We need a clutch-shift power take-off for truck body builders. It bolts over the side opening of an automatic transmission and drives a hydraulic pump for cranes, tippers and refuse bodies. The driver switches the pump on and off from a 12 V dash switch with the engine running, many times a day, and may then run it for hours. Switched off, the pump has to stand still, cold mornings included. The unit hangs under the truck among stones and spray. Plan on 3,000 a year, as a mid-priced product.

The transmission is given. Its face is 115 x 200 mm with a 65 x 148 opening, and the pump shaft runs the short way. There are ten M10 places: two on the long centreline, 90 from the middle, and eight at 46.5 either side of it, 38 and 77 from the middle. The two at 38 on one end are alignment studs standing 14 mm out. The gear inside takes a 50-tooth wheel of normal module 2.5, with a 20° right-hand helix. The wheel's tips reach 47.3 mm inside the face, and it runs 7 to 24 mm from the middle, on the side away from the pump. Transmission oil comes at 17 bar and up to 100 °C, on a hose with a size 4 JIC nut.

The pump should make 0.5 to 0.6 turns for each turn of that wheel, and take 340 N m at up to 2,500 rpm. Pumps are SAE B, two-bolt or four-bolt, with the 13-tooth 7/8 in spline, and have their own support bracket. Fitters must be able to turn the pump round its shaft in steps of 20° or less. At any of those angles the unit has 325 mm along the shaft, 250 across it and 225 out from the transmission's face. Keep it under 27 kg, since it's lifted into place from below.

---

## What the truck fixes

The wheel's pitch radius is 2.5 × 50 / 2 / cos 20° = 66.5 mm and its tip radius about 69. With tips 47.3 inside the face and a 0.8 mm gasket, its axis lies 21 mm above my pad.

At 340 N m and a ratio of 0.55 the loads are:

- Wheel: 340 × 0.55 = 187 N m, so 187 / 0.0665 = 2.8 kN at the teeth, and 2.8 × tan 20° = 1.0 kN of thrust.
- Second mesh: 340 / 0.0611 = 5.6 kN.

An SAE B flange reaches 88 mm from its shaft, so the pump can't sit on the wheel's axis. It needs a second shaft, well out from the face.

## Where the clutch goes, and other choices

| Choice | Option | Result |
|---|---|---|
| Clutch position | On the wheel's axis | Only 187 N m, but a four-face pack (14.7), the wheel (17) and a spur face (27) leave 6 mm of the 65 mm opening for piston and cup. Loses |
| | On the pump's shaft | Room for pack and piston. Chosen |
| Working faces | Six | About 330 N m at the low estimate, under the 340 asked. Loses |
| | Eight | About 440 N m. Chosen |
| Input cluster | One piece | The wheel blocks the spur gear's hob. Loses |
| | Two gears, pressed and keyed | Both can be hobbed. Chosen |
| Housing | Aluminium | Over 80 K a 72 mm bore outgrows its bearing by 72 × 11×10⁻⁶ × 80 = 0.06 mm. Loses |
| | Cast iron | Holds the bearing, and the mass limit allows it. Chosen |

## Two meshes and a fixed shaft

A 22-tooth ratio gear drives a 40-tooth bell gear, both module 3, for 0.55. The output axis stands 112.5 mm above the pad and 24.6 to one side. A pump ear that points down still clears the pad's plane by 24 mm.

The cluster turns on two tapered bearings, which take the helical thrust, round a fixed 19 mm shaft. Their end play should be about 0.1 mm, finer than castings and bearing widths hold. So the spacer between the cones comes in 13 lengths, and one of two end shims in 15 thicknesses.

The bell gear turns whenever the engine does, so it idles on a needle cage between bronze washers. Its drum carries the clutch's outer discs.

## Clamping, and letting go

Oil at 17 bar on a piston of 112 mm, less the 40 mm shaft, gives 1.7 × π × (56² − 20²) = 14.6 kN. The return spring takes 0.97 kN with the pack shut. Eight faces at 43.25 mm mean radius and a friction of 0.11 carry 13.6 × 8 × 0.11 × 43.25 = about 520 N m. Seal drag may bring that down to 440, still to be tested.

There are five lined discs, with two steel discs in each gap between them. The piston pushes the pack against a flange on the shaft. Retaining rings back both flange and cup, so the clamp force stays in the shaft. A ring's groove sees 14,600 / (π × (20² − 18.75²)) = 96 MPa.

Letting go is harder than it looks. Oil spinning behind the piston at 2,500 rpm pushes with π × 850 × 262² × (0.056⁴ − 0.02⁴) / 4 = about 440 N, and the seals drag as well. So the spring gives 860 N. It opens ten gaps of 0.25 mm, a stroke of 2.5. The piston has 2 mm more for wear.

## Getting oil into a turning shaft

A bought 12 V, 18 W three-way valve in the cover feeds the shaft's nose, and drains it when off. A 17 mm drilling leads to a cross hole behind the piston. An O-ring of fluoro-rubber seals the nose, with the bore 0.15 mm a side clear of the shaft.

The supply tee also feeds a 1 mm orifice that sprays the ratio gear. A second 1 mm jet, in the shaft, cools the discs while the clutch is on.

## Keeping the pump still

Oil between open discs drags the pump round. Two springs of 130 N press a plate and a bronze washer on a rotor on the shaft: 2 × 130 × 0.1 × 0.037 = 1.0 N m. Two set screws raise this to about 1.7.

Very cold oil can drag far harder than that. At 1 Pa·s, near −20 °C, oil that fills the eight working gaps drags with 8 × 1 × 73 × π × (0.0495⁴ − 0.037⁴) / (2 × 0.00025) = about 15 N m, with the bell gear at 700 rpm. Holding that takes 15 / (0.1 × 0.037) = about 4,050 N of spring, and stiffer springs alone would add heat for as long as the pump runs. So the clutch oil must lift the brake off, with springs sized from the pack's drag measured at the coldest start and on driving off; this costs a piston and seals in the cover.

## Turning the pump

The flange has 24 holes for four M8 screws, so it turns in 15° steps. At 34 N m each screw pulls about 21 kN, and the joint holds 4 × 21 × 0.12 × 44 = about 440 N m by friction. The screw holes are blind because they lie outside the O-ring.

## Pieces and processes at 3,000 a year

| Pieces | Material | Process and what it asks |
|---|---|---|
| Housing, cover, pump flange | Cast iron | Sand cast, then machined; 1.5° draft, 2.5 mm stock on the main machined faces |
| Gears, output shaft | 16MnCr5 | Turned, hobbed, case hardened, ground; hob run-out beside the outer teeth |
| Clutch hub, hub flange | 42CrMo4 | Turned; hub hobbed and broached |
| Friction discs; linings | Spring steel; wet-clutch paper | Stamped; die cut and hot bonded |
| Spacer discs | C45 | Stamped |
| Piston; cup | 6061-T6; C45 | Turned; O-ring lead-ins |
| Idler shaft, spacers | C45 | Turned; graded spacer ground |
| Shims | C45 | Laser cut, ground |
| Brake rotor; plate | C45; S235 | Turned or cut; rubbing faces ground |
| Thrust and brake washers | Phosphor bronze | Cut from sheet |
| Guard over the valve | S355, 3 mm | Laser cut, bent, painted |
| Gasket | Coated steel, 0.8 mm | Laser cut; the steel keeps the mesh depth |
| Springs | Spring steel | Coiled |
| Orifice fitting | 11SMnPb30, zinc plated | Turned, drilled |

Bearings, seals, rings, valve, hose and the other fittings are bought.

## Order of assembly

1. Build the shaft at the bench: bell gear and rotor from the nose end; hub, discs, spring, piston and cup from the pump end.
2. Add the brake plate, bearing and cover, and slide it all into the housing.
3. Fit valve, guard, pump-side bearing, flange and brake springs.
4. Bring the gear cluster in through the pad opening, add the shims, push the idler shaft through from the pump side and lock it.
5. Fit plugs, oil line and gasket. Test for leaks, engagement and creep.

## Check against the brief

| Target | Verdict |
|---|---|
| Transmission face, fixings and wheel | Met: 115 x 200 mm pad, ten holes at the places given, wheel tips 69.1 − 21 − 0.8 = 47.3 mm inside the face |
| 0.5 to 0.6 turns | Met: 0.55 |
| 340 N m | Clutch about 440 at its least, to be tested; flange joint 440. Not shown for the shaft, at 51 MPa in torsion without bending or ring grooves, nor for the spur teeth, at 5,600 / (27 × 3) = 69 N/mm² before form factor and flank pressure: fatigue of both to be worked out before release |
| 2,500 rpm, with release | Not shown: 860 − 440 leaves 420 N for seal drag, to be measured; if drag is higher, the return spring must be stronger |
| SAE B, 13-tooth spline | Met: 101.65 mm recess for the 101.6 pilot, bolts 146.05 or 89.8 apart, 13 teeth of 16/32 pitch |
| Steps of 20° or less | Met: 15° |
| 325 x 250 x 225 mm | Met: 291 x 223 x 201, with an ear pointing outward |
| Under 27 kg | Met: 24 kg |
| 12 V switch, 17 bar, JIC 4 | Valve at 18 / 12 = 1.5 A and JIC 4 tee: met. Strength of cup and cover at 17 bar still to be worked out |
| Pump still when off | Missed: in very cold oil the open pack can drag with about 15 N m, against the brake's 1.7 at most; to be tested once clutch oil lifts the brake and its springs are stiffer |
| Many switchings a day, hours of running at 100 °C, stones and spray | To be tested, once bearing life and clutch heat are worked out for a duty that the buyer has yet to give |
| Mid price | Not costed; needs quotes for 3,000 a year |

The weak spots come from my own choices, and the first three stay open:

- The nose O-ring rubs at about 3 m/s under pressure, and is a wearing part. Its life must be proved at 17 bar and 100 °C, or a PTFE ring take its place.
- As drawn, the brake slips whenever the pump runs, and turns 1.0 N m × 262 rad/s = 260 W into heat at 2,500 rpm, or 445 W with the screws right in. Lifting it by oil must end this.
- The return spring has little stress in hand once the linings are fully worn: an estimated 870 MPa of the 900 the wire bears. Its wire, its coils or the 2 mm of wear room must change.
- The upper brake screw sits behind the tee and needs a ball-end key.

Open points, which the model below doesn't show yet:

- Brake lifted by clutch oil: holds up release, since the pump must also stand still on cold mornings. Still to be worked out are the springs, from the measured drag; room in the cover for them and for a piston of at least 4,050 / 1.7 = about 2,400 mm²; its seals; and the oil's way to it.

design.py (build123d, millimetres) builds the pieces and their assembly, and ends with product, the parts list, where each made piece names the folder of its shop programs. Its other words: bodies: what moves as one, the first standing still; joins: how the copies of a body hold; joints: a tree, each at 0 in the pose drawn; after: joints that move first; holds_by: the pair that keeps a setting, or hand, or load; stops: copies that meet at the end of a range; couples: gears, screws, belts and cables; springs: their two ends; order: each copy with the way it comes from, and how far; show: about six seconds of the product at work; stands: false if it is held, hung or bolted down; mounted: what a wall, door or bench holds; comes_out: pulls right out; part_of: the larger machine; in_place: wound, tied or threaded where it sits; yearly: how many are made in a year; spec: the ratings, loads, sizes and flows of such a product. Part 1 of 2:

FILE: design.py
from math import acos, atan, atan2, cos, degrees, hypot, pi, radians, sin, tan

from build123d import *


# Stations are distances along the shafts from the middle of the pad, + toward the cover.
# Pieces on a shaft are drawn about z, at their stations. Profiles are (radius, station, corner).
OFFSET, HEIGHT, IDLER_Z, GEAR_DROP = 24.6, 112.5, 21, 48
COVER_FACE, NOSE_FACE, PUMP_FACE = 57.5, -116.3, -167.1
AXIS = Plane((0, OFFSET, HEIGHT), x_dir=(0, 1, 0), z_dir=(1, 0, 0))
IDLER = Plane((0, 0, IDLER_Z), x_dir=(0, 1, 0), z_dir=(1, 0, 0))
DRAFT, STOCK = 1.5, 2.5  # of the castings
LEAN = tan(radians(DRAFT))
UP, DOWN = ((Align.CENTER, Align.CENTER, end) for end in (Align.MIN, Align.MAX))

# Threads: diameter, pitch
M5, M6, M8, M10_FINE = (5, 0.8), (6, 1), (8, 1.25), (10, 1)
NPT_1_8, UNF_7_16, UNC_1_4, UNC_1_2, UNF_3_4 = (10.3, 0.94), (11.11, 1.27), (6.35, 1.27), (12.7, 1.954), (19.05, 1.588)  # pipe threads are drawn parallel

# O-rings: bore, cord. Those of the idler and the two sizes of port are AS568-018, -908 and -904
O_RINGS = dict(Cover=(124, 2.5), Feed=(26.5, 1.8), Shaft=(35.5, 2.5), Piston=(107, 2.5), Flange=(72, 2), Idler=(18.8, 1.8), Port=(16.4, 2.2), Supply=(8.9, 1.8))
RAMP, RAMP_L = 1, 2.7  # the 20 degree lead-in that takes an O-ring

# Housing. The pad mates with the 10-bolt opening of the transmission.
PAD_HALF, PAD_T, PAD_HOLE, GASKET_T = 57.5, 12.4, 10.5, 0.8
PAD = [(0, -100), (2.5, -99.7, 10), (PAD_HALF, -84.3, 9), (PAD_HALF, 84.3, 9), (2.5, 99.7, 10), (0, 100)]
PAD_HOLES = [(0, -90), (0, 90)] + [(x, y) for x in (-46.5, 46.5) for y in (-77, -38, 38, 77)]
STUD_HOLES, STUD_HOLE = [p for p in PAD_HOLES if p[1] == 38], (10.2, 16)  # the two under the barrel are blind, and take the alignment studs
BOLT_HOLES = [p for p in PAD_HOLES if p not in STUD_HOLES]
NECK_X, NECK_Y, NECK_WIDE, NECK_TOP = 36, 79.3, 55, 140
NECK_FLAT = (11.8, 48)  # milled at both ends, with the seat of the end bolt
NECK = [(0, -80.2), (NECK_X, -NECK_Y), (NECK_X, -31.4, 12), (NECK_WIDE, -20.5, 4), (NECK_WIDE, 47.5, 5), (NECK_X, 47.5, 9), (NECK_X, NECK_Y, 10), (0, 80.2)]
ROOF, ROOF_ANGLE, ROOF_DRAFT, ARCH_R = 73, 157.7, 3, 17.5
BARREL_R, BARREL_END, BULGE_R, BULGE_END, BULGE_ANGLE = 73.2, 105.5, 79.6, 93, 320
LUG_CIRCLE, LUG_R, RIB_END, COVER_TAP = 71.5, 9.8, 17, 20
NOSE_R, NOSE_LUG_R, FLANGE_CIRCLE, NOSE_TAP = 44.5, 10, 44, 11.4  # its screw holes are blind, since they lie outside the O-ring
ROOM_R, ROOM_END, ROOM_ROOF, SPIGOT_D, SPIGOT_END, LEAD_IN = 66, -97.5, 65.5, 128, 46, 1
OPENING, CHEEKS, CHEEK_W, CHEEK_H = (60, 146), 63, 58, 43  # the cheeks are milled past the bearings' cages
IDLER_D, IDLER_SEAL, IDLER_GROOVE, LOCK_X, LOCK_SEAT = 19.05, 42, (22, 2.4), -50, 14  # the set screw's seat lies outside the O-rings, and passes neither
IDLER_R, LOCK_D, LOCK_PLACE = IDLER_D / 2 - 0.01, 6.5, Plane((0, LOCK_SEAT - IDLER_Z, LOCK_X), x_dir=(0, 0, 1), z_dir=(0, -1, 0))
FACE_SEAL = (77.2, 1.6)
BOSS_ANGLE, BOSS_OUT, BOSS_TOP, PORT_X, PORT_DEPTH, PORT_SEAL = 35, 97, 45, 15.5, 26, (20.65, 2.5, 15)  # SAE J1926, size 8: mouth, depth and angle of the sealing cone
BOSS_OUTLINE = [(0, -16.5), (31.5, -15.7, 15), (31.5, 41, 6), (0, 42)]
BOSS_NORMAL = Vector(0, -cos(radians(BOSS_ANGLE)), sin(radians(BOSS_ANGLE)))
BOSS = Plane(IDLER.origin + BOSS_NORMAL * BOSS_OUT, x_dir=(1, 0, 0), z_dir=BOSS_NORMAL)
PORT_SPOT = (30, 0.4)
PORT_SEAT = BOSS.offset(-PORT_SPOT[1])
NAME_PLATE, NAME_PLATE_AT = (42, 21, 0.5), 28.5

# Gears and splines
HELICAL = dict(module=2.5, teeth=50, helix=20, backlash=0.15)
PINION = dict(module=3, teeth=22, shift=0.42, backlash=0.15)
BELL = dict(module=3, teeth=40, shift=0.2, backlash=0.15)
SHAFT_SPLINE = dict(module=1.5, teeth=30, backlash=0.15)
HUB_SPLINE = dict(module=2, teeth=34, backlash=0.3)
PUMP_SPLINE = dict(module=25.4 / 16, teeth=13, pressure_angle=30, backlash=-0.08)  # SAE B, 7/8 in, 16/32 pitch
PUMP_SPLINE_R, PUMP_SPLINE_L = (9.6, 11.3), 27
FLUTES, FLUTE_D, FLUTE_CIRCLE = 36, 5, 50.5
MESH = degrees(atan2(HEIGHT - IDLER_Z, OFFSET))
KEY_ANGLE = MESH + 2 * 360 / PINION["teeth"]
RATIO = PINION["teeth"] / BELL["teeth"]

# Input cluster. Its two wheels are keyed and pressed together, so that the hob can run out
GEAR_FROM, GEAR_TO, GEAR_R = 7, 24, 69
PINION_END, PINION_TOP, PINION_R, STUB_R = -26, 26, 37.2, 29.5
CONE_W, CUP_W, TAPER_W, TAPER_D, TAPER_PLAY = 16.64, 12.07, 15.49, 45.24, 0.1  # LM11949 / LM11910
FIXED_SHIM_T, PICKED_SHIM_T, SHIM_R, SHIM_TOP = 1.5, 3.7, 18, CHEEK_H - IDLER_Z - 0.1
# Spacer and shim are ground in graded sizes, and picked at assembly: the spacer sets the end play, the shim clamps the stack between the cheeks.
# They are drawn for bearings of least width; press fits add 0.24 to the stack, and wide bearings up to 0.4
SPACER_GRADES, SHIM_GRADES = [0.07 * k for k in range(-1, 12)], [-0.06 * k for k in range(-1, 14)]
CONE_1, CONE_2 = FIXED_SHIM_T - CHEEKS / 2, CHEEKS / 2 - PICKED_SHIM_T
CUP_1, CUP_2, CUP_SEAT_R = CONE_1 + TAPER_W + TAPER_PLAY / 2, CONE_2 - TAPER_W - TAPER_PLAY / 2, 22.6
PINION_OUT = [(STUB_R + 0.035, PINION_TOP, -0.8), (STUB_R + 0.035, GEAR_FROM), (PINION_R, GEAR_FROM), (PINION_R, PINION_END, -0.8)]
PINION_IN = [(CUP_SEAT_R, PINION_TOP, -0.5), (CUP_SEAT_R, CUP_2), (20, CUP_2), (20, CUP_1), (CUP_SEAT_R, CUP_1), (CUP_SEAT_R, PINION_END, -0.5)]
KEY_L, KEY_W, KEY_H, KEY_FLOOR = 16, 6, 6, STUB_R - 3.5  # DIN 6885 A; it backs up the press fit
KEY_PLACE = Plane((KEY_FLOOR, 0, GEAR_TO - KEY_L / 2), x_dir=(0, 0, 1), z_dir=(1, 0, 0))

# Output shaft and clutch
BODY_R, JOURNAL_R, ROTOR_SEAT_R, TIP_R, SPLINE_R = 20, 17.5, 19.75, 12.6, 24
BALL_D, BALL_W, BALL_PLAY = 72, 17, 0.4  # 6207, open; the one in the cover has end play
TIP_END, BEARING_1, SHOULDER, BEARING_2, SHAFT_END = 74, SPIGOT_END, -100, -122.5, PUMP_FACE + 16.3  # bearings: their lower stations
RING_T, RING_GROOVE_R, RING_GROOVE_W, WASHER_T = 1.75, 18.75, 1.85, 1.5  # DIN 471-40
# The input gear throws oil on the outer thrust washer. Its notches let the oil in to the needles, and grooves in the drum's floor pump it on to the discs
WASHER_R, WASHER_NOTCH, FLOOR_GROOVE_R, FLOOR_GROOVE_END, FLOOR_GROOVE_DEPTH = 28.5, (4, 25.5), 4, 31, 1
ROTOR_AT, ROTOR_T, ROTOR_R, JACK_CIRCLE, LINING_T, BRAKE_T, BRAKE_R = 28.5, 5, 42, 27, 1.5, 7.8, 54
TRACK_R, ROTOR_RELIEF = 32, 0.5  # only the rotor's rim rubs, outside the jacking holes
BELL_FACE, BELL_FLOOR, BELL_R, NEEDLE_R = 3.5, -23.5, 63.5, 22.5
DRUM_R, DRUM_BORE_R, DRUM_RELIEF, DRUM_END = 56, 50.25, -34, -60  # the drum lies below the tooth roots, so that the hob can run out
WASHERS = (BELL_FACE + 0.1, BELL_FLOOR - 0.1 - WASHER_T)
BACKING_TOP, BACKING_T = WASHERS[1] - RING_T, 8
PACK_TOP, FRICTION_T, STEEL_T, DISC_R, STEEL_BORE_R, DISC_GAP = BACKING_TOP - BACKING_T, 2.4, 1.5, 49.75, 37, 0.25
PACK_PITCH, STROKE = FRICTION_T + 2 * STEEL_T + 2 * DISC_GAP, 10 * DISC_GAP
FRICTION_AT = [PACK_TOP - DISC_GAP - FRICTION_T - k * PACK_PITCH for k in range(5)]
STEEL_AT = [z - DISC_GAP - k * STEEL_T for z in FRICTION_AT[:-1] for k in (1, 2)]
PAPER_T, PAPER_R, SEGMENTS, OIL_GROOVE_W = 0.6, 49.5, 4, 3  # the linings lie in segments, with oil grooves between them
HUB_R, HUB_FLOOR, HUB_END, SPRING_ROOM_R, SPLINE_TOP, SPLINE_END = 35.5, PACK_TOP - 10, PACK_TOP - 27.5, 27.75, PACK_TOP - 0.2, PACK_TOP - 9.5
SPLINE_HOLE_R, DISC_HOLE_R, DISC_PLAY, DRUM_PLAY, TOOTH_ROUND = (21.3, 24.3), (32.6, 36), 0.2, 0.25, 0.8
RETURN_SPRING = dict(wire=5.6, outer=54, active_coils=2, free_length=50.5, fitted_length=31)
BRAKE_SPRING = dict(wire=1.7, outer=8.6, active_coils=11, free_length=34.5, fitted_length=29)  # the pair brakes with 1 N m as set, and 1.7 at most
PISTON_FACE, PISTON_FLOOR, PISTON_R = FRICTION_AT[-1] - DISC_GAP, HUB_FLOOR - RETURN_SPRING["fitted_length"], 56
PISTON_PLAY = 0.13
WEAR_ROOM, PISTON_RAMP = 2, (0.6, 1.7)  # the piston follows a thin or worn pack so far past its stroke, with its bore still over the O-ring
PISTON_STEP = HUB_END - STROKE - WEAR_ROOM
CUP_MOUTH, CUP_FLOOR, CUP_BACK, CUP_R, FEED_AT = -71, -86.5, -94.5, 60, -85
RINGS = (ROTOR_AT - RING_T, WASHERS[0] + WASHER_T, BACKING_TOP, CUP_BACK - RING_T)
SEAL_W, SHAFT_SEALS, PISTON_SEAL, SPIGOT_SEAL, TIP_SEAL = 3.3, (-79.3, -91), -80, 51.5, 68.5  # for 2.5 cord
SLIDING_GLAND, ROTARY_GLAND = 2.2, (1.7, 2)  # depth, and width: the piston's rings are squeezed 12 %, the ring on the turning nose 5 %
SHAFT_GROOVES = [(RING_GROOVE_R, z - play, RING_GROOVE_W) for z, play in zip(RINGS, (0, 0, 0.1, 0))] + [(BODY_R - SLIDING_GLAND, z - SEAL_W / 2, SEAL_W) for z in SHAFT_SEALS]
FEED_PLAY = 0.15  # a side: the nose stays clear of its bore when the tooth load shifts the shaft in its bearing
FEED_R, LIP_R = TIP_R - FEED_PLAY, JOURNAL_R - 0.05  # the tracks of the feed ring and the lip seal
FEED_END = [(FEED_R - RAMP, TIP_END), (FEED_R, TIP_END - RAMP_L), (FEED_R, BEARING_1 + BALL_W), (JOURNAL_R + 0.005, BEARING_1 + BALL_W, -0.8), (JOURNAL_R + 0.005, BEARING_1),
            (ROTOR_SEAT_R + 0.03, BEARING_1), (ROTOR_SEAT_R + 0.03, ROTOR_AT), (BODY_R - 0.02, ROTOR_AT - RING_T), (BODY_R - 0.02, SPLINE_TOP), (SPLINE_R, SPLINE_TOP)]
PUMP_END = [(LIP_R - 1.5, SHAFT_END), (LIP_R, SHAFT_END + 4), (LIP_R, BEARING_2 - 2), (JOURNAL_R + 0.005, BEARING_2 - 2), (JOURNAL_R + 0.005, SHOULDER),
            (BODY_R - 0.03, SHOULDER, -0.5), (BODY_R - 0.03, SPLINE_END), (SPLINE_R, SPLINE_END, -0.8)]
OIL_BORE_D, OIL_BORE_END, FEED_D = 17, FEED_AT - 2, 4  # as wide as a stock drill of this length
SOCKET_D, SOCKET_END, CHIP_ROOM = 19.25, SHAFT_END + 42, (11.75, SHAFT_END + PUMP_SPLINE_L, 6)
# Both mouths are 60 degree cones: the shaft is hobbed and ground on them, and one leads the pump's shaft in.
SOCKET_MOUTH, FEED_MOUTH = ([(r + w, end), (r, end + way * w / tan(radians(30)))] for r, w, end, way in ((SOCKET_D / 2, 2.4, SHAFT_END, 1), (OIL_BORE_D / 2, 1.2, TIP_END, -1)))
# While the clutch is on, a jet in the shaft fills the hub; the oil cools the discs, and leaves through the drum
JET, JET_D, JET_SPOT, HUB_OIL_D, DRUM_OIL_D = Plane((0, BODY_R, HUB_FLOOR - 9), z_dir=(0, 1, 0)), 1, (3, 2), 2, 3
HUB_OIL = [Rot(0, 0, 180 / HUB_SPLINE["teeth"] + a) * Plane((HUB_R, 0, z), z_dir=(1, 0, 0)).location for a in (0, 180) for z in (HUB_FLOOR - 2, *STEEL_AT[4::2])]
DRUM_OIL = [Rot(0, 0, a) * Plane((DRUM_R, 0, FRICTION_AT[2]), z_dir=(1, 0, 0)).location for a in range(0, 360, 90)]
BELL_OUT = [(BELL_R, BELL_FACE, -0.8), (BELL_R, BELL_FLOOR, -0.8), (DRUM_R, BELL_FLOOR, 1.5), (DRUM_R, DRUM_END, -0.5)]
BELL_IN = [(NEEDLE_R, BELL_FACE), (NEEDLE_R, BELL_FLOOR, -0.5), (53.2, BELL_FLOOR), (53.2, DRUM_RELIEF), (DRUM_BORE_R, DRUM_RELIEF), (DRUM_BORE_R, DRUM_END)]
HUB_OUT = [(HUB_R, PACK_TOP, -0.5), (HUB_R, HUB_END, -0.8)]
HUB_IN = [(SPLINE_HOLE_R[0], PACK_TOP), (SPLINE_HOLE_R[0], HUB_FLOOR), (SPRING_ROOM_R, HUB_FLOOR, 0.5), (SPRING_ROOM_R, HUB_END, -0.5)]
PISTON_OUT = [(DISC_R, PISTON_FACE, -0.5), (DISC_R, CUP_MOUTH + 2, 1), (PISTON_R - PISTON_PLAY, CUP_MOUTH + 2, -0.5), (PISTON_R - PISTON_PLAY, CUP_FLOOR, -0.8)]
PISTON_IN = [(STEEL_BORE_R, PISTON_FACE, -0.5), (STEEL_BORE_R, PISTON_STEP, 1), (SPRING_ROOM_R, PISTON_STEP, -0.5), (SPRING_ROOM_R, PISTON_FLOOR, 0.5),
             (BODY_R + PISTON_RAMP[0], PISTON_FLOOR), (BODY_R, PISTON_FLOOR - PISTON_RAMP[1]), (BODY_R, FEED_AT, -0.3), (46, FEED_AT), (47.5, CUP_FLOOR)]
PISTON_GROOVE = (PISTON_R - SLIDING_GLAND, PISTON_SEAL - SEAL_W / 2, SEAL_W)
CUP_OUT = [(CUP_R, CUP_MOUTH, -0.5), (CUP_R, CUP_BACK, -6)]
CUP_IN = [(PISTON_R + RAMP, CUP_MOUTH), (PISTON_R, CUP_MOUTH - RAMP_L), (PISTON_R, CUP_FLOOR, 0.5), (BODY_R + RAMP, CUP_FLOOR), (BODY_R, CUP_FLOOR - RAMP_L), (BODY_R, CUP_BACK)]
SPACER_BORE_R, SPACER_R, CONE_SPACER_L = 17.6, 23, CONE_2 - CONE_1 - 2 * CONE_W
CONE_SPACER_BORE, CONE_SPACER_D, CONE_SPACER_ENDS = 19.25, 36, (1.2, 4.5)  # the gear's waist keeps it where its countersinks find the idler shaft

# Cover and valve block: x runs away from the sloping boss, y up.
COVER_T, CROWN, CROWN_R, LOBE_R, BRAKE_CIRCLE, BRAKE_ANGLE = 8, 77, 46, 9.5, 46.6, 59.5
BLOCK_END, BLOCK_HALF, BLOCK_FACE, BLOCK_ROUND = 123.5, 29.6, 35.5, 12.5
BLOCK = [(BLOCK_FACE + 3.2, COVER_FACE + 4), (-38.5, COVER_FACE + 4), (-38, CROWN, 14), (-20.9, 99.5, 12), (-20.3, BLOCK_END, 18), (BLOCK_FACE + 2, BLOCK_END)]
VALVE_AT, SUPPLY_X, DRAIN_X, VALVE_STROKE = 98.5, 18, 28, 3
# The valve's cavity is stepped, with a 30 degree lead-in to each step, so that no stem seal rubs over a cross hole: diameter and depth
CAVITY, CAVITY_LEAD = [(17.5, 9.7), (16, 19.7), (14.5, 28.5)], 0.5
VALVE_SCREWS = [(18.5, 12), (-19, -10.5)]  # from the valve's axis
TEE_AT, TEE_SEAT, TEE_SPOT, PLUG_SEAT = 102, 27.2, 21, 28.5
TEE_SEAL, TEE_NECK, TEE_STUD, PLUG_L, PASSAGE_D = (12.45, 2.4, 12), 9.3, 9.5, 7, 4  # SAE J1926 ports, size 4
COVER_HOLE, BRAKE_TAP, BRAKE_SCREW_L, PLUG_TAP, PORT_TAP, VALVE_TAP = 9, 14, 10, 8.5, 11.5, 10
TOP_PLUG, BOTTOM_PLUG, CROWN_PLUG = (0, 108), (-4, VALVE_AT), -38
PIN_D, PIN_L, PIN_HOLE, POCKET_D, POCKET, PIN_ANGLE = 6, 16, 9, 9, 4.8, BRAKE_ANGLE + 90
BRAKE_AT = ROTOR_AT + ROTOR_T + LINING_T
BRAKE_SEAT, BRAKE_LIFT = BRAKE_AT + BRAKE_T - POCKET, SPIGOT_END - BRAKE_AT - BRAKE_T
SPIGOT_GROOVE, TIP_GROOVE = (SPIGOT_D / 2 - 2, SPIGOT_SEAL - SEAL_W / 2, SEAL_W), (FEED_R + ROTARY_GLAND[0], TIP_SEAL - ROTARY_GLAND[1] / 2, ROTARY_GLAND[1])
COVER_IN = [(BALL_D / 2, SPIGOT_END, -0.8), (BALL_D / 2, BEARING_1 + BALL_W + BALL_PLAY), (32, BEARING_1 + BALL_W + BALL_PLAY), (32, BEARING_1 + BALL_W + 1.5), (TIP_R, BEARING_1 + BALL_W + 1.5, -0.8), (TIP_R, TIP_END + 2)]

# Guard, of the cold-forming grade S355MC
GUARD_T, GUARD_BEND, GUARD_FROM, GUARD_TO, FOOT_R, TAB_ROOT = 3, 3, 51, 95, 7.5, 2
GUARD_TOP, GUARD_BOTTOM, GUARD_BACK, GUARD_END, JOGGLE, GUARD_TAB = 32, -41.3, 122.3, 124, (-8.5, -21.5), (-5.7, 6.9)

# Pump flange, SAE B 2- and 4-bolt
FLANGE_TURN, FLANGE_HOLES, RING_HOLE, PILOT_D, PILOT_FLOOR = 7.5, 24, 8.5, 101.65, PUMP_FACE + 20.3  # the recess clears a 101.6 pilot
TWO_BOLT, FOUR_BOLT, EAR_T, SQUARE, SQUARE_T, NOTCH = 146.05, 89.8, 13.2, 121, 24, (11.5, 7)
EARS = [(52.5, -SQUARE / 2 + 0.1, 15), (87.1, -17.5, 15), (87.1, 17.5, 15), (52.5, SQUARE / 2 - 0.1, 15)]
FLANGE_HUB_R, FLARE_R, RELIEF_R, LIP_SEAL = 54.7, 10, 12, (52, 7, -137)
FLANGE_IN = [(BALL_D / 2, NOSE_FACE, -0.5), (BALL_D / 2, BEARING_2), (31, BEARING_2), (31, -127), (LIP_SEAL[0] / 2, -127, -0.8), (LIP_SEAL[0] / 2, LIP_SEAL[2]), (21, LIP_SEAL[2]),
             (21, PILOT_FLOOR, -0.5), (PILOT_D / 2, PILOT_FLOOR), (PILOT_D / 2, PUMP_FACE, -1)]

# Oil line: SAE 37 degree flare, size 4
PORT_HEX, PORT_HEAD, ELBOW_RISE, TEE_RISE = 22.2, 8, 19.5, 18.1
PORT_L, ORIFICE_D, ELBOW_TAP = 12, 1, 10
FITTING_HEX, FITTING_BORE, FLARE_TIP, HOSE_FROM, HOSE_D, HOSE_BORE, BARB_L = 14.3, 4.4, 22, 40.5, 14, 6.4, 18

HOSE_RUN, HOSE_SAG, FERRULE = (61, 26), (117, -74, 86), (6.8, 7.4)  # it bends to a radius of 42 at least
TEE = AXIS.location * Location(Plane((SUPPLY_X, TEE_SEAT + TEE_RISE, TEE_AT), x_dir=(-1, 0, 0), z_dir=(0, 1, 0)))
ELBOW = PORT_SEAT.location * Pos(-PORT_X, 0, ELBOW_RISE)


def outline(points):
    """A face from corners (x, y, r): r rounds the corner, -r chamfers it."""
    with BuildSketch() as sketch:
        Polygon(*[p[:2] for p in points], align=None)
        for x, y, r in (p for p in points if len(p) > 2):
            corner = sketch.vertices().sort_by_distance((x, y, 0))[0]
            fillet(corner, r) if r > 0 else chamfer(corner, -r)
    return sketch.face()


def mirrored(half):
    return half + [(-x, *rest) for x, *rest in half[::-1] if x]


def section(points):
    return Plane.XZ * outline(points)

def band(inner, outer, start, width):
    return section([(inner, start), (outer, start), (outer, start + width), (inner, start + width)])


def groove(size, depth=6):
    floor, start, width = size
    return band(floor, floor + depth, start, width)


def polar(r, angle):
    return r * cos(radians(angle)), r * sin(radians(angle))


def circle_of(r, count, first=0):
    return [polar(r, first + 360 * k / count) for k in range(count)]


def drilled(d, depth):
    """A blind hole from z = 0 downward, with the drill's point."""
    with BuildPart() as hole:
        revolve(section([(0, 0), (d / 2, 0), (d / 2, -depth), (0, -depth - 0.3 * d)]), Axis.Z)
    return hole.part


def tapped(thread, depth, spare=3):
    """A blind tapped hole: the tap drill goes so many pitches deeper."""
    d, pitch = thread
    with BuildPart() as hole:
        Cylinder(d / 2, depth, align=DOWN)
        add(drilled(tap_drill(thread), depth + spare * pitch))
    return hole.part


def tap_drill(thread):
    d = 8.7 if thread == NPT_1_8 else thread[0] - thread[1]
    return round(d * 4) / 4 if d > 13 else round(d + 0.01, 1)


def toothed(radii=None, *, module, teeth, shift=0, backlash=0, pressure_angle=20, helix=0):
    """An involute outline with a tooth on +x; radii (root, tip) cut it short for a spline's hole."""
    pitch = module * teeth / 2 / cos(radians(helix))
    angle = atan(tan(radians(pressure_angle)) / cos(radians(helix)))
    base = pitch * cos(angle)
    root, tip = radii or (pitch + (shift - 1.25) * module, pitch + (shift + 1.02) * module)
    half = (pi / 2 + 2 * shift * tan(radians(pressure_angle))) / teeth - backlash / 2 / pitch + tan(angle) - angle
    steps = [root, (root + tip) / 2, tip]
    flank = [(r, degrees(half - tan(roll := acos(min(base / r, 1))) + roll)) for r in steps]
    with BuildSketch() as sketch:
        with BuildLine():
            for k in range(teeth):
                a, step = 360 * k / teeth, 360 / teeth
                up, down = [polar(r, a - w) for r, w in flank], [polar(r, a + w) for r, w in flank[::-1]]
                ThreePointArc(*up)
                ThreePointArc(up[-1], polar(tip, a), down[0])
                ThreePointArc(*down)
                ThreePointArc(down[-1], polar(root, a + step / 2), polar(root, a + step - flank[0][1]))
        make_face()
    return sketch.face()


def mate(spline, radii, play=0.0):
    """The hole that takes a spline."""
    return toothed(radii, **{**spline, "backlash": -play})


def port_cone(thread, seal):
    """The mouth of an SAE J1926 port: the cone that takes the O-ring, and 45 degrees on to the thread."""
    mouth, depth, angle = seal
    r = mouth / 2 - depth * tan(radians(angle))
    with BuildPart() as hole:
        revolve(section([(0, 0), (mouth / 2, 0), (r, -depth), (thread[0] / 2, thread[0] / 2 - r - depth), (0, thread[0] / 2 - r - depth)]), Axis.Z)
    return hole.part


def slope(distance=ROOF, angle=ROOF_ANGLE, draft=ROOF_DRAFT):
    normal = Vector(0, *polar(1, angle))
    return Plane(AXIS.origin + normal * distance, z_dir=normal + Vector(tan(radians(draft)), 0, 0))


def lugged(station):
    """The barrel with its four screw lugs, as the draft leaves it at a station."""
    less = station * LEAN
    with BuildSketch() as sketch:
        Circle(BARREL_R - less)
        with PolarLocations(LUG_CIRCLE, 4, 45):
            Circle(LUG_R - less)
        fillet([v for v in sketch.vertices() if abs(hypot(v.X, v.Y) - BARREL_R + less) < 0.01 and abs(v.Y) > 1], 9 + less)
    return Pos(0, 0, station) * sketch.face()


def neck():
    with BuildPart() as part:
        extrude(outline(NECK), NECK_TOP, dir=(0, 0, 1))
        with Locations((NECK_X, 0, HEIGHT - 20)):
            Box(PAD_HALF, 200, NECK_TOP, align=(Align.MIN, Align.CENTER, Align.MIN), mode=Mode.SUBTRACT)
        split(bisect_by=slope(), keep=Keep.BOTTOM)
        fillet(part.edges().sort_by_distance((NECK_X / 2, -NECK_Y, 50))[0], 15)
        fillet(part.edges().sort_by_distance((NECK_X, -NECK_Y, 20))[0], 10)
    return part.part


def pad_half():
    """Half the pad, with the arch round the idler shaft."""
    with BuildPart() as pad:
        extrude(outline(PAD), PAD_T + 1, dir=(0, 0, 1))
        split(bisect_by=Plane((0, 0, PAD_T), z_dir=(tan(radians(1)), 0, 1)), keep=Keep.BOTTOM)
        with BuildSketch(Plane.YZ.offset(PAD_HALF)):
            with Locations((0, IDLER_Z)):
                Circle(ARCH_R)
                Rectangle(2 * ARCH_R, IDLER_Z - 4, align=(Align.CENTER, Align.MAX))
        extrude(amount=-10)
        fillet([pad.edges().sort_by_distance((PAD_HALF - 5, y, PAD_T - 1))[0] for y in (-ARCH_R, ARCH_R)], 3)
        fillet([e for e in pad.edges() if e.bounding_box().min.Z > PAD_T - 1.5 and e.center().X > 1 and (e.center().X > PAD_HALF - 0.1 or abs(e.center().Y) > 78)], 1.5)
    return pad.part


def blended(a, b, radius):
    """Two bodies of one half of the housing, with a fillet where they meet."""
    with BuildPart() as part:
        add(a)
        add(b)
        fillet([e for e in part.edges(Select.NEW) if (e @ 0.3).X > 0.01 and e.center().Z > 1], radius)
    return part.part


def housing_casting(stock):
    """The housing's outside as the pattern leaves it: parted at the middle of the pad, with stock on both ends."""
    pad, wall = pad_half(), neck()
    with BuildPart() as barrel:
        extrude(AXIS * lugged(0), COVER_FACE + stock, taper=DRAFT)
    with BuildPart() as cone:
        revolve(AXIS * section([(0, 0), (BULGE_R, 0), (BARREL_R - BULGE_END * LEAN - 0.3, BULGE_END), (0, BULGE_END)]), Axis(AXIS.origin, AXIS.z_dir))
        split(bisect_by=slope(angle=BULGE_ANGLE), keep=Keep.BOTTOM)
    with BuildPart() as bulge:
        add(blended(wall, cone.part, 4))
        split(bisect_by=slope(), keep=Keep.BOTTOM)
        split(bisect_by=slope(-10, (ROOF_ANGLE + BULGE_ANGLE) / 2 - 180, 0), keep=Keep.BOTTOM)
    with BuildPart() as ribs:
        extrude(lugged(0), RIB_END, taper=DRAFT)
        revolve(section([(ROOM_R, 0), (90, 0), (90, RIB_END - 8), (80, RIB_END - 5, 8), (BARREL_R + 1.3, RIB_END - 3.5, 5), (BARREL_R - 2, RIB_END), (ROOM_R, RIB_END)]), Axis.Z, mode=Mode.INTERSECT)
    with BuildPart() as can:
        revolve(section([(0, 0), (BARREL_R, 0), (BARREL_R - BARREL_END * LEAN, BARREL_END, 12), (0, BARREL_END)]), Axis.Z)
        with BuildSketch(Plane.XY.offset(stock - NOSE_FACE)) as nose:
            Circle(NOSE_R)
            with PolarLocations(FLANGE_CIRCLE, 4, 45):
                Circle(NOSE_LUG_R)
            fillet([v for v in nose.vertices() if abs(hypot(v.X, v.Y) - NOSE_R) < 0.01 and abs(v.Y) > 1], 6)
        extrude(amount=BARREL_END + NOSE_FACE - stock, taper=-2)
        fillet(can.faces().filter_by(Plane.XY).sort_by(Axis.Z)[1].inner_wires()[0].edges(), 3)
        add(ribs.part)
    with BuildPart() as boss:
        extrude(BOSS.offset(stock) * outline(BOSS_OUTLINE), 28, dir=-BOSS_NORMAL)
        split(bisect_by=Plane(BOSS.offset(stock).origin, z_dir=BOSS_NORMAL + (LEAN, 0, 0)), keep=Keep.BOTTOM)
    pump_half, cover_half = (blended(pad, blended(half, boss.part, 3), 2) for half in (bulge.part, blended(wall, barrel.part, 4)))
    with BuildPart() as part:
        add([pump_half, AXIS * can.part])
        mirror(about=Plane.YZ, mode=Mode.REPLACE)
        add(cover_half)
    return part.part


def housing_room(stock):
    """What the core leaves hollow."""
    with BuildPart() as gear_room:
        with BuildSketch(Plane.XY.offset(-2 * stock)):
            RectangleRounded(*OPENING, 5)
        extrude(amount=NECK_TOP)
        split(bisect_by=slope(ROOM_ROOF, draft=0), keep=Keep.BOTTOM)
        fillet(gear_room.edges().filter_by(lambda e: e.center().Z > PAD_T and abs((e % 0.5).Z) < 0.99 and abs(e.center().X) > OPENING[0] / 2 - 2), 3)
    mouth, nose = SPIGOT_D / 2 - stock, BALL_D / 2 - stock
    with BuildPart() as room:
        revolve(AXIS * section([(0, COVER_FACE + 2 * stock), (mouth, COVER_FACE + 2 * stock), (mouth, SPIGOT_END - 1), (ROOM_R - 0.7, SPIGOT_END - 5), (ROOM_R, 0), (ROOM_R - 2, ROOM_END, 8),
                                (nose, ROOM_END), (nose, NOSE_FACE - 2 * stock), (0, NOSE_FACE - 2 * stock)]), Axis(AXIS.origin, AXIS.z_dir))
        add(gear_room.part)
    return room.part


COVER_SCREWS, NOSE_SCREWS = circle_of(LUG_CIRCLE, 4, 45), circle_of(FLANGE_CIRCLE, 4, 45)


def make_housing():
    with BuildPart() as part:
        add(housing_casting(STOCK))
        add(housing_room(STOCK), mode=Mode.SUBTRACT)
        split(bisect_by=AXIS.offset(COVER_FACE), keep=Keep.BOTTOM)
        split(bisect_by=AXIS.offset(NOSE_FACE))
        with Locations(BOSS):
            Box(80, 2 * BOSS_TOP, STOCK + 1, align=UP, mode=Mode.SUBTRACT)
        with Locations((0, 0, NECK_FLAT[0])), GridLocations(0, 2 * NECK_Y + 30, 1, 2):
            Box(2 * PAD_HALF, 30, NECK_FLAT[1] - NECK_FLAT[0], align=UP, mode=Mode.SUBTRACT)
        with Locations(AXIS.offset(COVER_FACE)):
            Cylinder(SPIGOT_D / 2, 20, align=DOWN, mode=Mode.SUBTRACT)
            Cone(SPIGOT_D / 2, SPIGOT_D / 2 + LEAD_IN, LEAD_IN, align=DOWN, mode=Mode.SUBTRACT)
            with Locations(*COVER_SCREWS):
                add(tapped(M8, COVER_TAP), mode=Mode.SUBTRACT)
        with Locations(AXIS.offset(NOSE_FACE)):
            Cylinder(BALL_D / 2, 25, align=UP, mode=Mode.SUBTRACT)
            Cylinder(FACE_SEAL[0] / 2, FACE_SEAL[1], align=UP, mode=Mode.SUBTRACT)
            with Locations(*NOSE_SCREWS):
                add(Rot(180, 0, 0) * tapped(M8, NOSE_TAP, 2), mode=Mode.SUBTRACT)
        with Locations(IDLER):
            Cylinder(IDLER_D / 2, 3 * PAD_HALF, mode=Mode.SUBTRACT)
            with Locations((0, 0, IDLER_SEAL), (0, 0, -IDLER_SEAL)):
                Cylinder(IDLER_GROOVE[0] / 2, IDLER_GROOVE[1], mode=Mode.SUBTRACT)
        with BuildSketch():
            RectangleRounded(CHEEKS, CHEEK_W, 10)
        extrude(amount=CHEEK_H, mode=Mode.SUBTRACT)
        with Locations(*BOLT_HOLES):
            Cylinder(PAD_HOLE / 2, PAD_T + 3, align=UP, mode=Mode.SUBTRACT)
        with Locations(*STUD_HOLES):
            add(Rot(180, 0, 0) * drilled(*STUD_HOLE), mode=Mode.SUBTRACT)
        with Locations((LOCK_X, 0)):
            Cylinder(M6[0] / 2, IDLER_Z, align=UP, mode=Mode.SUBTRACT)
        with Locations(PORT_SEAT), GridLocations(2 * PORT_X, 0, 2, 1):
            Cylinder(PORT_SPOT[0] / 2, 1, align=UP, mode=Mode.SUBTRACT)
            Cylinder(UNF_3_4[0] / 2, PORT_DEPTH, align=DOWN, mode=Mode.SUBTRACT)
            add(port_cone(UNF_3_4, PORT_SEAL), mode=Mode.SUBTRACT)
    return part.part


def cover_casting(stock):
    """The cover as the pattern leaves it, parted at its joint face."""
    with BuildPart() as block:
        extrude(Plane.XZ * outline(BLOCK), BLOCK_HALF + 1, both=True)
        for side in (1, -1):
            split(bisect_by=Plane((0, side * BLOCK_HALF, CROWN), z_dir=(0, side, LEAN)), keep=Keep.BOTTOM)
        fillet([e for e in block.edges() if abs(e.center().Y) > BLOCK_HALF - 3 and e.center().X < BLOCK_FACE - 1 and e.center().Z > COVER_FACE + COVER_T], BLOCK_ROUND)
    with BuildPart() as blend:
        add(block.part)
        Cylinder(BARREL_R, CROWN, align=UP)
        fillet(blend.edges(Select.NEW), 1.5)
        split(bisect_by=Plane.XY.offset(CROWN))
        split(bisect_by=Plane.YZ.offset(BLOCK_FACE - 7), keep=Keep.BOTTOM)
    with BuildPart() as part:
        extrude(lugged(COVER_FACE - stock), COVER_T + stock, taper=DRAFT)
        fillet(part.faces().sort_by(Axis.Z)[-1].edges(), 1)
        with BuildSketch(Plane.XY.offset(COVER_FACE + COVER_T)) as crown:
            Circle(CROWN_R)
            with PolarLocations(BRAKE_CIRCLE, 2, BRAKE_ANGLE):
                Circle(LOBE_R)
            fillet([v for v in crown.vertices() if abs(hypot(v.X, v.Y) - CROWN_R) < 0.01 and abs(v.Y) > 1], 7)
        extrude(amount=CROWN - COVER_FACE - COVER_T, taper=DRAFT)
        fillet(part.faces().sort_by(Axis.Z)[-1].edges(), 2.5)
        fillet(part.faces().filter_by(Plane.XY).sort_by(Axis.Z)[1].inner_wires()[0].edges(), 4)
        add([block.part, blend.part])
    return part.part


def on_block(x, z, y):
    """A place on the top or bottom of the valve block."""
    return Plane((x, y, z), z_dir=(0, y, 0))


VALVE = Plane((BLOCK_FACE, 0, VALVE_AT), x_dir=(0, 1, 0), z_dir=(1, 0, 0))
BRAKE_SCREWS, BRAKE_PINS = circle_of(BRAKE_CIRCLE, 2, BRAKE_ANGLE), circle_of(BRAKE_CIRCLE, 2, PIN_ANGLE)
PLUGS = [Plane.XY.offset(BLOCK_END), Plane((0, CROWN_PLUG, CROWN)), on_block(*TOP_PLUG, PLUG_SEAT), on_block(*BOTTOM_PLUG, -PLUG_SEAT)]
DRAIN, PIN_PLACES = Plane((DRAIN_X, 0, COVER_IN[3][1]), z_dir=(0, 0, -1)), [Plane((x, y, SPIGOT_END), z_dir=(0, 0, -1)) for x, y in BRAKE_PINS]
PORTS = [on_block(SUPPLY_X, TEE_AT, y) for y in (TEE_SEAT, -TEE_SEAT)]
# Drillings: the clutch passage to the shaft's nose; the hole under the crown's plug, through which a punch drives the cover off;
# two clutch ports, for the pressure switch of the truck's kit; and two supply ports, so that the tee can go on either side
PASSAGES = [(PLUGS[0], BLOCK_END - TIP_END), (Plane((0, CROWN_PLUG - 2.2, CROWN)), CROWN - SPIGOT_END), *[(place, abs(place.origin.Y)) for place in PLUGS[2:] + PORTS]]


def make_cover():
    with BuildPart() as part:
        add(cover_casting(STOCK))
        split(bisect_by=Plane.XY.offset(COVER_FACE))
        with Locations((BLOCK_FACE, 0, CROWN)):
            Box(10, 4 * BLOCK_HALF, BLOCK_END, align=(Align.MIN, Align.CENTER, Align.MIN), mode=Mode.SUBTRACT)
        revolve(section([(0, COVER_FACE), (SPIGOT_D / 2 - 0.03, COVER_FACE), (SPIGOT_D / 2 - 0.03, SPIGOT_END, -1), (0, SPIGOT_END)]), Axis.Z)
        revolve(band(SPIGOT_GROOVE[0], SPIGOT_D / 2, *SPIGOT_GROOVE[1:]), Axis.Z, mode=Mode.SUBTRACT)
        revolve(section([(0, SPIGOT_END - 1), (SPIGOT_D, SPIGOT_END - 1), (SPIGOT_D, SPIGOT_END), *COVER_IN, (0, TIP_END + 2)]), Axis.Z, mode=Mode.SUBTRACT)
        revolve(groove(TIP_GROOVE, -3), Axis.Z, mode=Mode.SUBTRACT)
        with Locations(Plane.XY.offset(CROWN)):
            with Locations(*COVER_SCREWS):
                Hole(COVER_HOLE / 2, CROWN - SPIGOT_END)
            with Locations(*BRAKE_SCREWS):
                Hole(M10_FINE[0] / 2, BRAKE_TAP)
                Hole(tap_drill(M10_FINE) / 2, CROWN - SPIGOT_END)
        with Locations(*PIN_PLACES):
            add(drilled(PIN_D + 0.3, PIN_HOLE), mode=Mode.SUBTRACT)
        with Locations(VALVE):
            for (d, depth), (_, top) in zip(CAVITY, [(0, 0), *CAVITY]):
                Hole(d / 2, depth)
                with Locations((0, 0, -top)):
                    Cone(d / 2, d / 2 + CAVITY_LEAD, CAVITY_LEAD / tan(radians(30)), align=DOWN, mode=Mode.SUBTRACT)
            add(drilled(2 * PASSAGE_D, BLOCK_FACE + 7), mode=Mode.SUBTRACT)
            with Locations(*VALVE_SCREWS):
                add(tapped(M5, VALVE_TAP), mode=Mode.SUBTRACT)
        for places, size, depth, spot in ((PLUGS, NPT_1_8, PLUG_TAP, NPT_1_8[0]), (PORTS, UNF_7_16, PORT_TAP, TEE_SPOT)):
            with Locations(*places):
                Cylinder(spot / 2, 3, align=UP, mode=Mode.SUBTRACT)
                add(tapped(size, depth), mode=Mode.SUBTRACT)
        with Locations(*PORTS):
            add(port_cone(UNF_7_16, TEE_SEAL), mode=Mode.SUBTRACT)
        for place, depth in [*PASSAGES, (DRAIN, VALVE_AT - DRAIN.origin.Z)]:
            add(place * drilled(PASSAGE_D, depth), mode=Mode.SUBTRACT)
    return part.part


def flange_casting(stock):
    """The flange as the pattern leaves it, parted at the pump face."""
    parting, back = PUMP_FACE - stock, PUMP_FACE + SQUARE_T
    with BuildPart() as ears:
        extrude(Pos(0, 0, parting) * outline(mirrored(EARS)), EAR_T + stock, dir=(0, 0, 1), taper=DRAFT)
        fillet(ears.faces().sort_by(Axis.Z)[-1].edges(), 3)
    with BuildPart() as hub:
        revolve(section([(0, parting), (SQUARE, parting), (SQUARE, back), (FLANGE_HUB_R + 1.2, back, FLARE_R), (FLANGE_HUB_R, NOSE_FACE + stock), (0, NOSE_FACE + stock)]), Axis.Z)
        with BuildSketch(Plane.XY.offset(parting)):
            RectangleRounded(SQUARE, SQUARE, (SQUARE - FOUR_BOLT) / 2)
        extrude(amount=NOSE_FACE + stock - parting, taper=DRAFT, mode=Mode.INTERSECT)
        fillet([e for e in hub.edges() if e.bounding_box().min.Z > back - 0.1 and (max(abs(e.center().X), abs(e.center().Y)) > SQUARE / 2 - 1.5 or hypot(e.center().X, e.center().Y) > 75)], 3)
        with GridLocations(FOUR_BOLT, FOUR_BOLT, 2, 2), Locations((0, 0, back)):
            add(relief(), mode=Mode.SUBTRACT)
        fillet([e for e in hub.edges(Select.NEW) if e.geom_type != GeomType.CIRCLE], 2)
    with BuildPart() as part:
        add([ears.part, hub.part])
        fillet([e for e in part.edges().filter_by(Axis.Y) if abs(e.center().Z - PUMP_FACE - EAR_T) < 0.1 and abs(e.center().X) < SQUARE / 2 + 1], 5)
    return part.part


def relief():
    """Room for a nut or stud end behind each of the four bolt holes."""
    with BuildPart() as part:
        revolve(section([(0, 0), (RELIEF_R, 0, 3), (RELIEF_R + 1, 32), (0, 32)]), Axis.Z)
    return part.part


PUMP_BOLTS = [(x * TWO_BOLT / 2, 0) for x in (-1, 1)] + [(x * FOUR_BOLT / 2, y * FOUR_BOLT / 2) for x in (-1, 1) for y in (-1, 1)]
FLANGE_RING = circle_of(FLANGE_CIRCLE, FLANGE_HOLES, 45 - FLANGE_TURN)


def make_pump_flange():
    with BuildPart() as part:
        add(flange_casting(STOCK))
        revolve(section([(0, NOSE_FACE + 5), (SQUARE, NOSE_FACE + 5), (SQUARE, NOSE_FACE), *FLANGE_IN, (SQUARE, PUMP_FACE), (SQUARE, PUMP_FACE - 5), (0, PUMP_FACE - 5)]), Axis.Z, mode=Mode.SUBTRACT)
        with Locations((0, 0, PUMP_FACE)):
            Box(NOTCH[0], 2 * SQUARE, NOTCH[1], align=UP, mode=Mode.SUBTRACT)
            with Locations(*PUMP_BOLTS):
                Cylinder(UNC_1_2[0] / 2, SQUARE_T + 1, align=UP, mode=Mode.SUBTRACT)
        with Locations((0, 0, NOSE_FACE)), Locations(*FLANGE_RING):
            Hole(RING_HOLE / 2, NOSE_FACE - PILOT_FLOOR + 1)
    return part.part


GUARD_NEAR = [(GUARD_FROM, 83, 5), (COVER_SCREWS[0][0] - FOOT_R, 75, 5)]  # a leg's edges, on the way to its foot
GUARD_FAR = [(COVER_SCREWS[0][0] + FOOT_R, 74, 1.5), (GUARD_TO, 76, 30)]

def guard_line():
    """The guard's outer face, from the upper foot to the lower: (y, station)."""
    foot, reach = COVER_FACE + COVER_T + GUARD_T, COVER_SCREWS[0][1] + FOOT_R
    return [(reach, foot), (GUARD_TOP, foot), (GUARD_TOP, GUARD_BACK), (JOGGLE[0], GUARD_BACK), (JOGGLE[1], GUARD_END), (GUARD_BOTTOM, GUARD_END), (GUARD_BOTTOM, foot), (-reach, foot)]

def make_guard():
    screw, seat = COVER_SCREWS[0][0], COVER_FACE + COVER_T
    edge = screw - FOOT_R
    inner, outer = GUARD_BEND, GUARD_BEND + GUARD_T
    line = guard_line()
    steps = [(0, -1), (-1, -1), (-1, -1), (0, -1), (0, -1), (1, -1), (1, -1), (0, -1)]
    radii = [0, inner, outer, inner, outer, outer, inner, 0]
    face = [(*p, r) if r else p for p, r in zip(line, radii)]
    back = [(y + a * GUARD_T, z + b * GUARD_T, *([inner + outer - r] if r else [])) for (y, z), (a, b), r in zip(line, steps, radii)]
    with BuildPart() as part:
        extrude(Plane.YZ.offset(edge) * outline(face + back[::-1]), GUARD_TO - edge, dir=(1, 0, 0))
        side = [(GUARD_FROM, GUARD_END + 1), *GUARD_NEAR, (edge, seat), (screw + FOOT_R, seat), *GUARD_FAR, (GUARD_TO, GUARD_END + 1)]
        extrude(Plane.XZ * outline(side), 70, both=True, mode=Mode.INTERSECT)
        with Locations((edge, GUARD_TAB[0], GUARD_BACK - GUARD_T)):
            Box(GUARD_FROM - edge + 1, GUARD_TAB[1] - GUARD_TAB[0], GUARD_T, align=Align.MIN)
        fillet([part.edges().sort_by_distance((GUARD_FROM, y, GUARD_BACK - GUARD_T / 2))[0] for y in GUARD_TAB], TAB_ROOT)
        fillet([e for e in part.edges().filter_by(Axis.Z) if abs(e.center().Y) > screw + FOOT_R - 0.1], FOOT_R - 0.1)
        with Locations((screw, screw, seat), (screw, -screw, seat)):
            Cylinder(COVER_HOLE / 2, GUARD_T, align=UP, mode=Mode.SUBTRACT)
    return part.part


def make_input_gear():
    width = GEAR_TO - GEAR_FROM
    twist = degrees(width * sin(radians(HELICAL["helix"])) / (HELICAL["module"] * HELICAL["teeth"] / 2))
    with BuildPart() as part:
        add(Solid.extrude_linear_with_rotation(toothed(**HELICAL), (0, 0, 0), (0, 0, width), twist))
        with BuildSketch():
            Circle(STUB_R)
            Rectangle(KEY_FLOOR + KEY_H + 0.2, KEY_W, align=(Align.MIN, Align.CENTER))
        extrude(amount=width, mode=Mode.SUBTRACT)
    return part.part


def hobbed(gear, start, end):
    """What the hob takes from a blank."""
    with BuildPart() as gaps:
        with BuildSketch(Plane.XY.offset(start)):
            Circle(gear["module"] * (gear["teeth"] / 2 + 3))
            add(toothed(**gear), mode=Mode.SUBTRACT)
        extrude(amount=end - start)
    return gaps.part


def make_ratio_gear():
    with BuildPart() as part:
        revolve(section(PINION_OUT + PINION_IN[::-1]), Axis.Z)
        add(hobbed(PINION, PINION_END, GEAR_FROM), mode=Mode.SUBTRACT)
        add(KEY_PLACE * make_key(), mode=Mode.SUBTRACT)
    return part.part


def make_bell_gear():
    with BuildPart() as part:
        revolve(section(BELL_OUT + BELL_IN[::-1]), Axis.Z)
        add(hobbed(BELL, BELL_FLOOR - 2, BELL_FACE), mode=Mode.SUBTRACT)
        with Locations((0, 0, DRUM_END)), PolarLocations(FLUTE_CIRCLE, FLUTES):
            Cylinder(FLUTE_D / 2, DRUM_RELIEF - DRUM_END, align=UP, mode=Mode.SUBTRACT)
        with Locations(*DRUM_OIL):
            Hole(DRUM_OIL_D / 2, DRUM_R - FLUTE_CIRCLE)
        centre = BELL_FLOOR + FLOOR_GROOVE_DEPTH - FLOOR_GROOVE_R
        with BuildSketch(Plane.XY.offset(centre)):
            SlotCenterToCenter(2 * FLOOR_GROOVE_END, 2 * FLOOR_GROOVE_R)
            split(bisect_by=Plane.XZ)
        revolve(axis=Axis((0, 0, centre), (1, 0, 0)), mode=Mode.SUBTRACT)
    return part.part


def make_output_shaft():
    with BuildPart() as part:
        revolve(section([(0, FEED_MOUTH[1][1]), *FEED_MOUTH[::-1], *FEED_END, *PUMP_END[::-1], *SOCKET_MOUTH, (0, SOCKET_MOUTH[1][1])]), Axis.Z)
        for size in SHAFT_GROOVES:
            revolve(groove(size), Axis.Z, mode=Mode.SUBTRACT)
        add(hobbed(SHAFT_SPLINE, SPLINE_END, SPLINE_TOP), mode=Mode.SUBTRACT)
        add(Pos(0, 0, TIP_END) * drilled(OIL_BORE_D, TIP_END - OIL_BORE_END), mode=Mode.SUBTRACT)
        with Locations(Plane.XZ * Pos(0, FEED_AT)):
            Cylinder(FEED_D / 2, 2 * SPLINE_R, mode=Mode.SUBTRACT)
        with Locations(JET):
            add(drilled(*JET_SPOT), mode=Mode.SUBTRACT)
            Hole(JET_D / 2, BODY_R)
        add(Pos(0, 0, SHAFT_END) * Rot(180, 0, 0) * drilled(SOCKET_D, SOCKET_END - SHAFT_END), mode=Mode.SUBTRACT)
        revolve(groove(CHIP_ROOM, -3), Axis.Z, mode=Mode.SUBTRACT)
        extrude(Pos(0, 0, SHAFT_END) * toothed(PUMP_SPLINE_R, **PUMP_SPLINE), PUMP_SPLINE_L, dir=(0, 0, 1), mode=Mode.SUBTRACT)
    return part.part


def make_clutch_hub():
    with BuildPart() as part:
        revolve(section(HUB_OUT + HUB_IN[::-1]), Axis.Z)
        add(hobbed(HUB_SPLINE, HUB_END, PACK_TOP), mode=Mode.SUBTRACT)
        extrude(Pos(0, 0, HUB_FLOOR) * mate(SHAFT_SPLINE, SPLINE_HOLE_R), PACK_TOP - HUB_FLOOR, dir=(0, 0, 1), mode=Mode.SUBTRACT)
        with Locations(*HUB_OIL):
            Hole(HUB_OIL_D / 2, HUB_R - SPRING_ROOM_R + 1)
    return part.part


def make_hub_flange():
    # It sits on the plain shaft, square against the ring that takes the clutch's thrust. Parted from the hub, so that the hob can run out
    return sleeve(BODY_R + 0.02, DISC_R, BACKING_T)


def make_friction_disc():
    """The hard steel core, which carries the teeth."""
    with BuildPart() as part:
        with BuildSketch():
            Circle(DISC_R)
            add(mate(HUB_SPLINE, DISC_HOLE_R, DISC_PLAY), mode=Mode.SUBTRACT)
        extrude(amount=FRICTION_T - 2 * PAPER_T)
    return part.part


def make_friction_lining():
    with BuildPart() as part:
        with BuildSketch() as sketch:
            Circle(PAPER_R)
            Circle(STEEL_BORE_R, mode=Mode.SUBTRACT)
            for side in (1, -1):
                split(bisect_by=Plane((0, 0, 0), z_dir=(*polar(1, side * (90 - 180 / SEGMENTS)), 0)).offset(OIL_GROOVE_W / 2))
            fillet(sketch.vertices(), 1)
        extrude(amount=PAPER_T)
    return part.part


def make_spacer_disc():
    with BuildPart() as part:
        with BuildSketch() as sketch:
            Circle(DISC_R)
            with PolarLocations(FLUTE_CIRCLE - 0.1, FLUTES):
                Circle(FLUTE_D / 2 - DRUM_PLAY)
            fillet([v for v in sketch.vertices() if abs(hypot(v.X, v.Y) - DISC_R) < 0.01], TOOTH_ROUND)
            Circle(STEEL_BORE_R, mode=Mode.SUBTRACT)
        extrude(amount=STEEL_T)
    return part.part


def make_piston():
    with BuildPart() as part:
        revolve(section(PISTON_OUT + PISTON_IN[::-1]), Axis.Z)
        revolve(groove(PISTON_GROOVE), Axis.Z, mode=Mode.SUBTRACT)
    return part.part


def make_piston_cup():
    with BuildPart() as part:
        revolve(section(CUP_OUT + CUP_IN[::-1]), Axis.Z)
    return part.part


def sleeve(inner, outer, length):
    with BuildPart() as part:
        revolve(band(inner, outer, 0, length), Axis.Z)
    return part.part


def make_bearing_spacer():
    return sleeve(SPACER_BORE_R, SPACER_R, SHOULDER - BEARING_2 - BALL_W)


def make_cone_spacer():
    inner, outer = CONE_SPACER_BORE / 2, CONE_SPACER_D / 2
    sink, bevel = CONE_SPACER_ENDS
    with BuildPart() as part:
        revolve(section([(inner, 0, -sink), (outer, 0, -bevel), (outer, CONE_SPACER_L, -bevel), (inner, CONE_SPACER_L, -sink)]), Axis.Z)
    return part.part


def make_thrust_washer():
    width, reach = WASHER_NOTCH
    with BuildPart() as part:
        with BuildSketch():
            Circle(WASHER_R)
            Circle(BODY_R + 0.15, mode=Mode.SUBTRACT)
            with PolarLocations(BODY_R, 4):
                SlotOverall(2 * (reach - BODY_R), width, mode=Mode.SUBTRACT)
        extrude(amount=WASHER_T)
    return part.part


def make_brake_washer():
    return sleeve(BODY_R + 0.2, ROTOR_R + 1, LINING_T)


JACK_HOLES = circle_of(JACK_CIRCLE, 4)
ROTOR_IN = [(TRACK_R, 0), (TRACK_R - ROTOR_RELIEF, ROTOR_RELIEF), (ROTOR_SEAT_R, ROTOR_RELIEF), (ROTOR_SEAT_R, ROTOR_T, -0.5)]


def make_brake_rotor():
    with BuildPart() as part:
        revolve(section([*ROTOR_IN, (ROTOR_R, ROTOR_T), (ROTOR_R, 0)]), Axis.Z)
        with Locations(*JACK_HOLES):
            Hole(UNC_1_4[0] / 2)  # for jacking screws
    return part.part


def make_brake_plate():
    with BuildPart() as part:
        add(sleeve(BODY_R + 1, BRAKE_R, BRAKE_T))
        with Locations(*BRAKE_PINS):
            Hole(PIN_D / 2)
        with Locations((0, 0, BRAKE_T)), Locations(*BRAKE_SCREWS):
            Hole(POCKET_D / 2, POCKET)
    return part.part


def make_idler_shaft():
    with BuildPart() as part:
        revolve(section([(0, -PAD_HALF), (IDLER_R, -PAD_HALF, -0.8), (IDLER_R, PAD_HALF - RAMP_L), (IDLER_R - RAMP, PAD_HALF), (0, PAD_HALF)]), Axis.Z)
        with Locations(LOCK_PLACE):
            Cylinder(LOCK_D / 2, IDLER_D, align=UP, mode=Mode.SUBTRACT)
    return part.part


def shim(thickness):
    with BuildPart() as part:
        with BuildSketch() as sketch:
            Circle(SHIM_R)
            Rectangle(2 * SHIM_R, SHIM_TOP, align=(Align.CENTER, Align.MIN))
            fillet(sketch.vertices().group_by(Axis.Y)[-1], 2)
            Circle(IDLER_D / 2 + 0.2, mode=Mode.SUBTRACT)
        extrude(amount=thickness)
    return part.part


def make_fixed_shim():
    return shim(FIXED_SHIM_T)


def make_selected_shim():
    return shim(PICKED_SHIM_T)
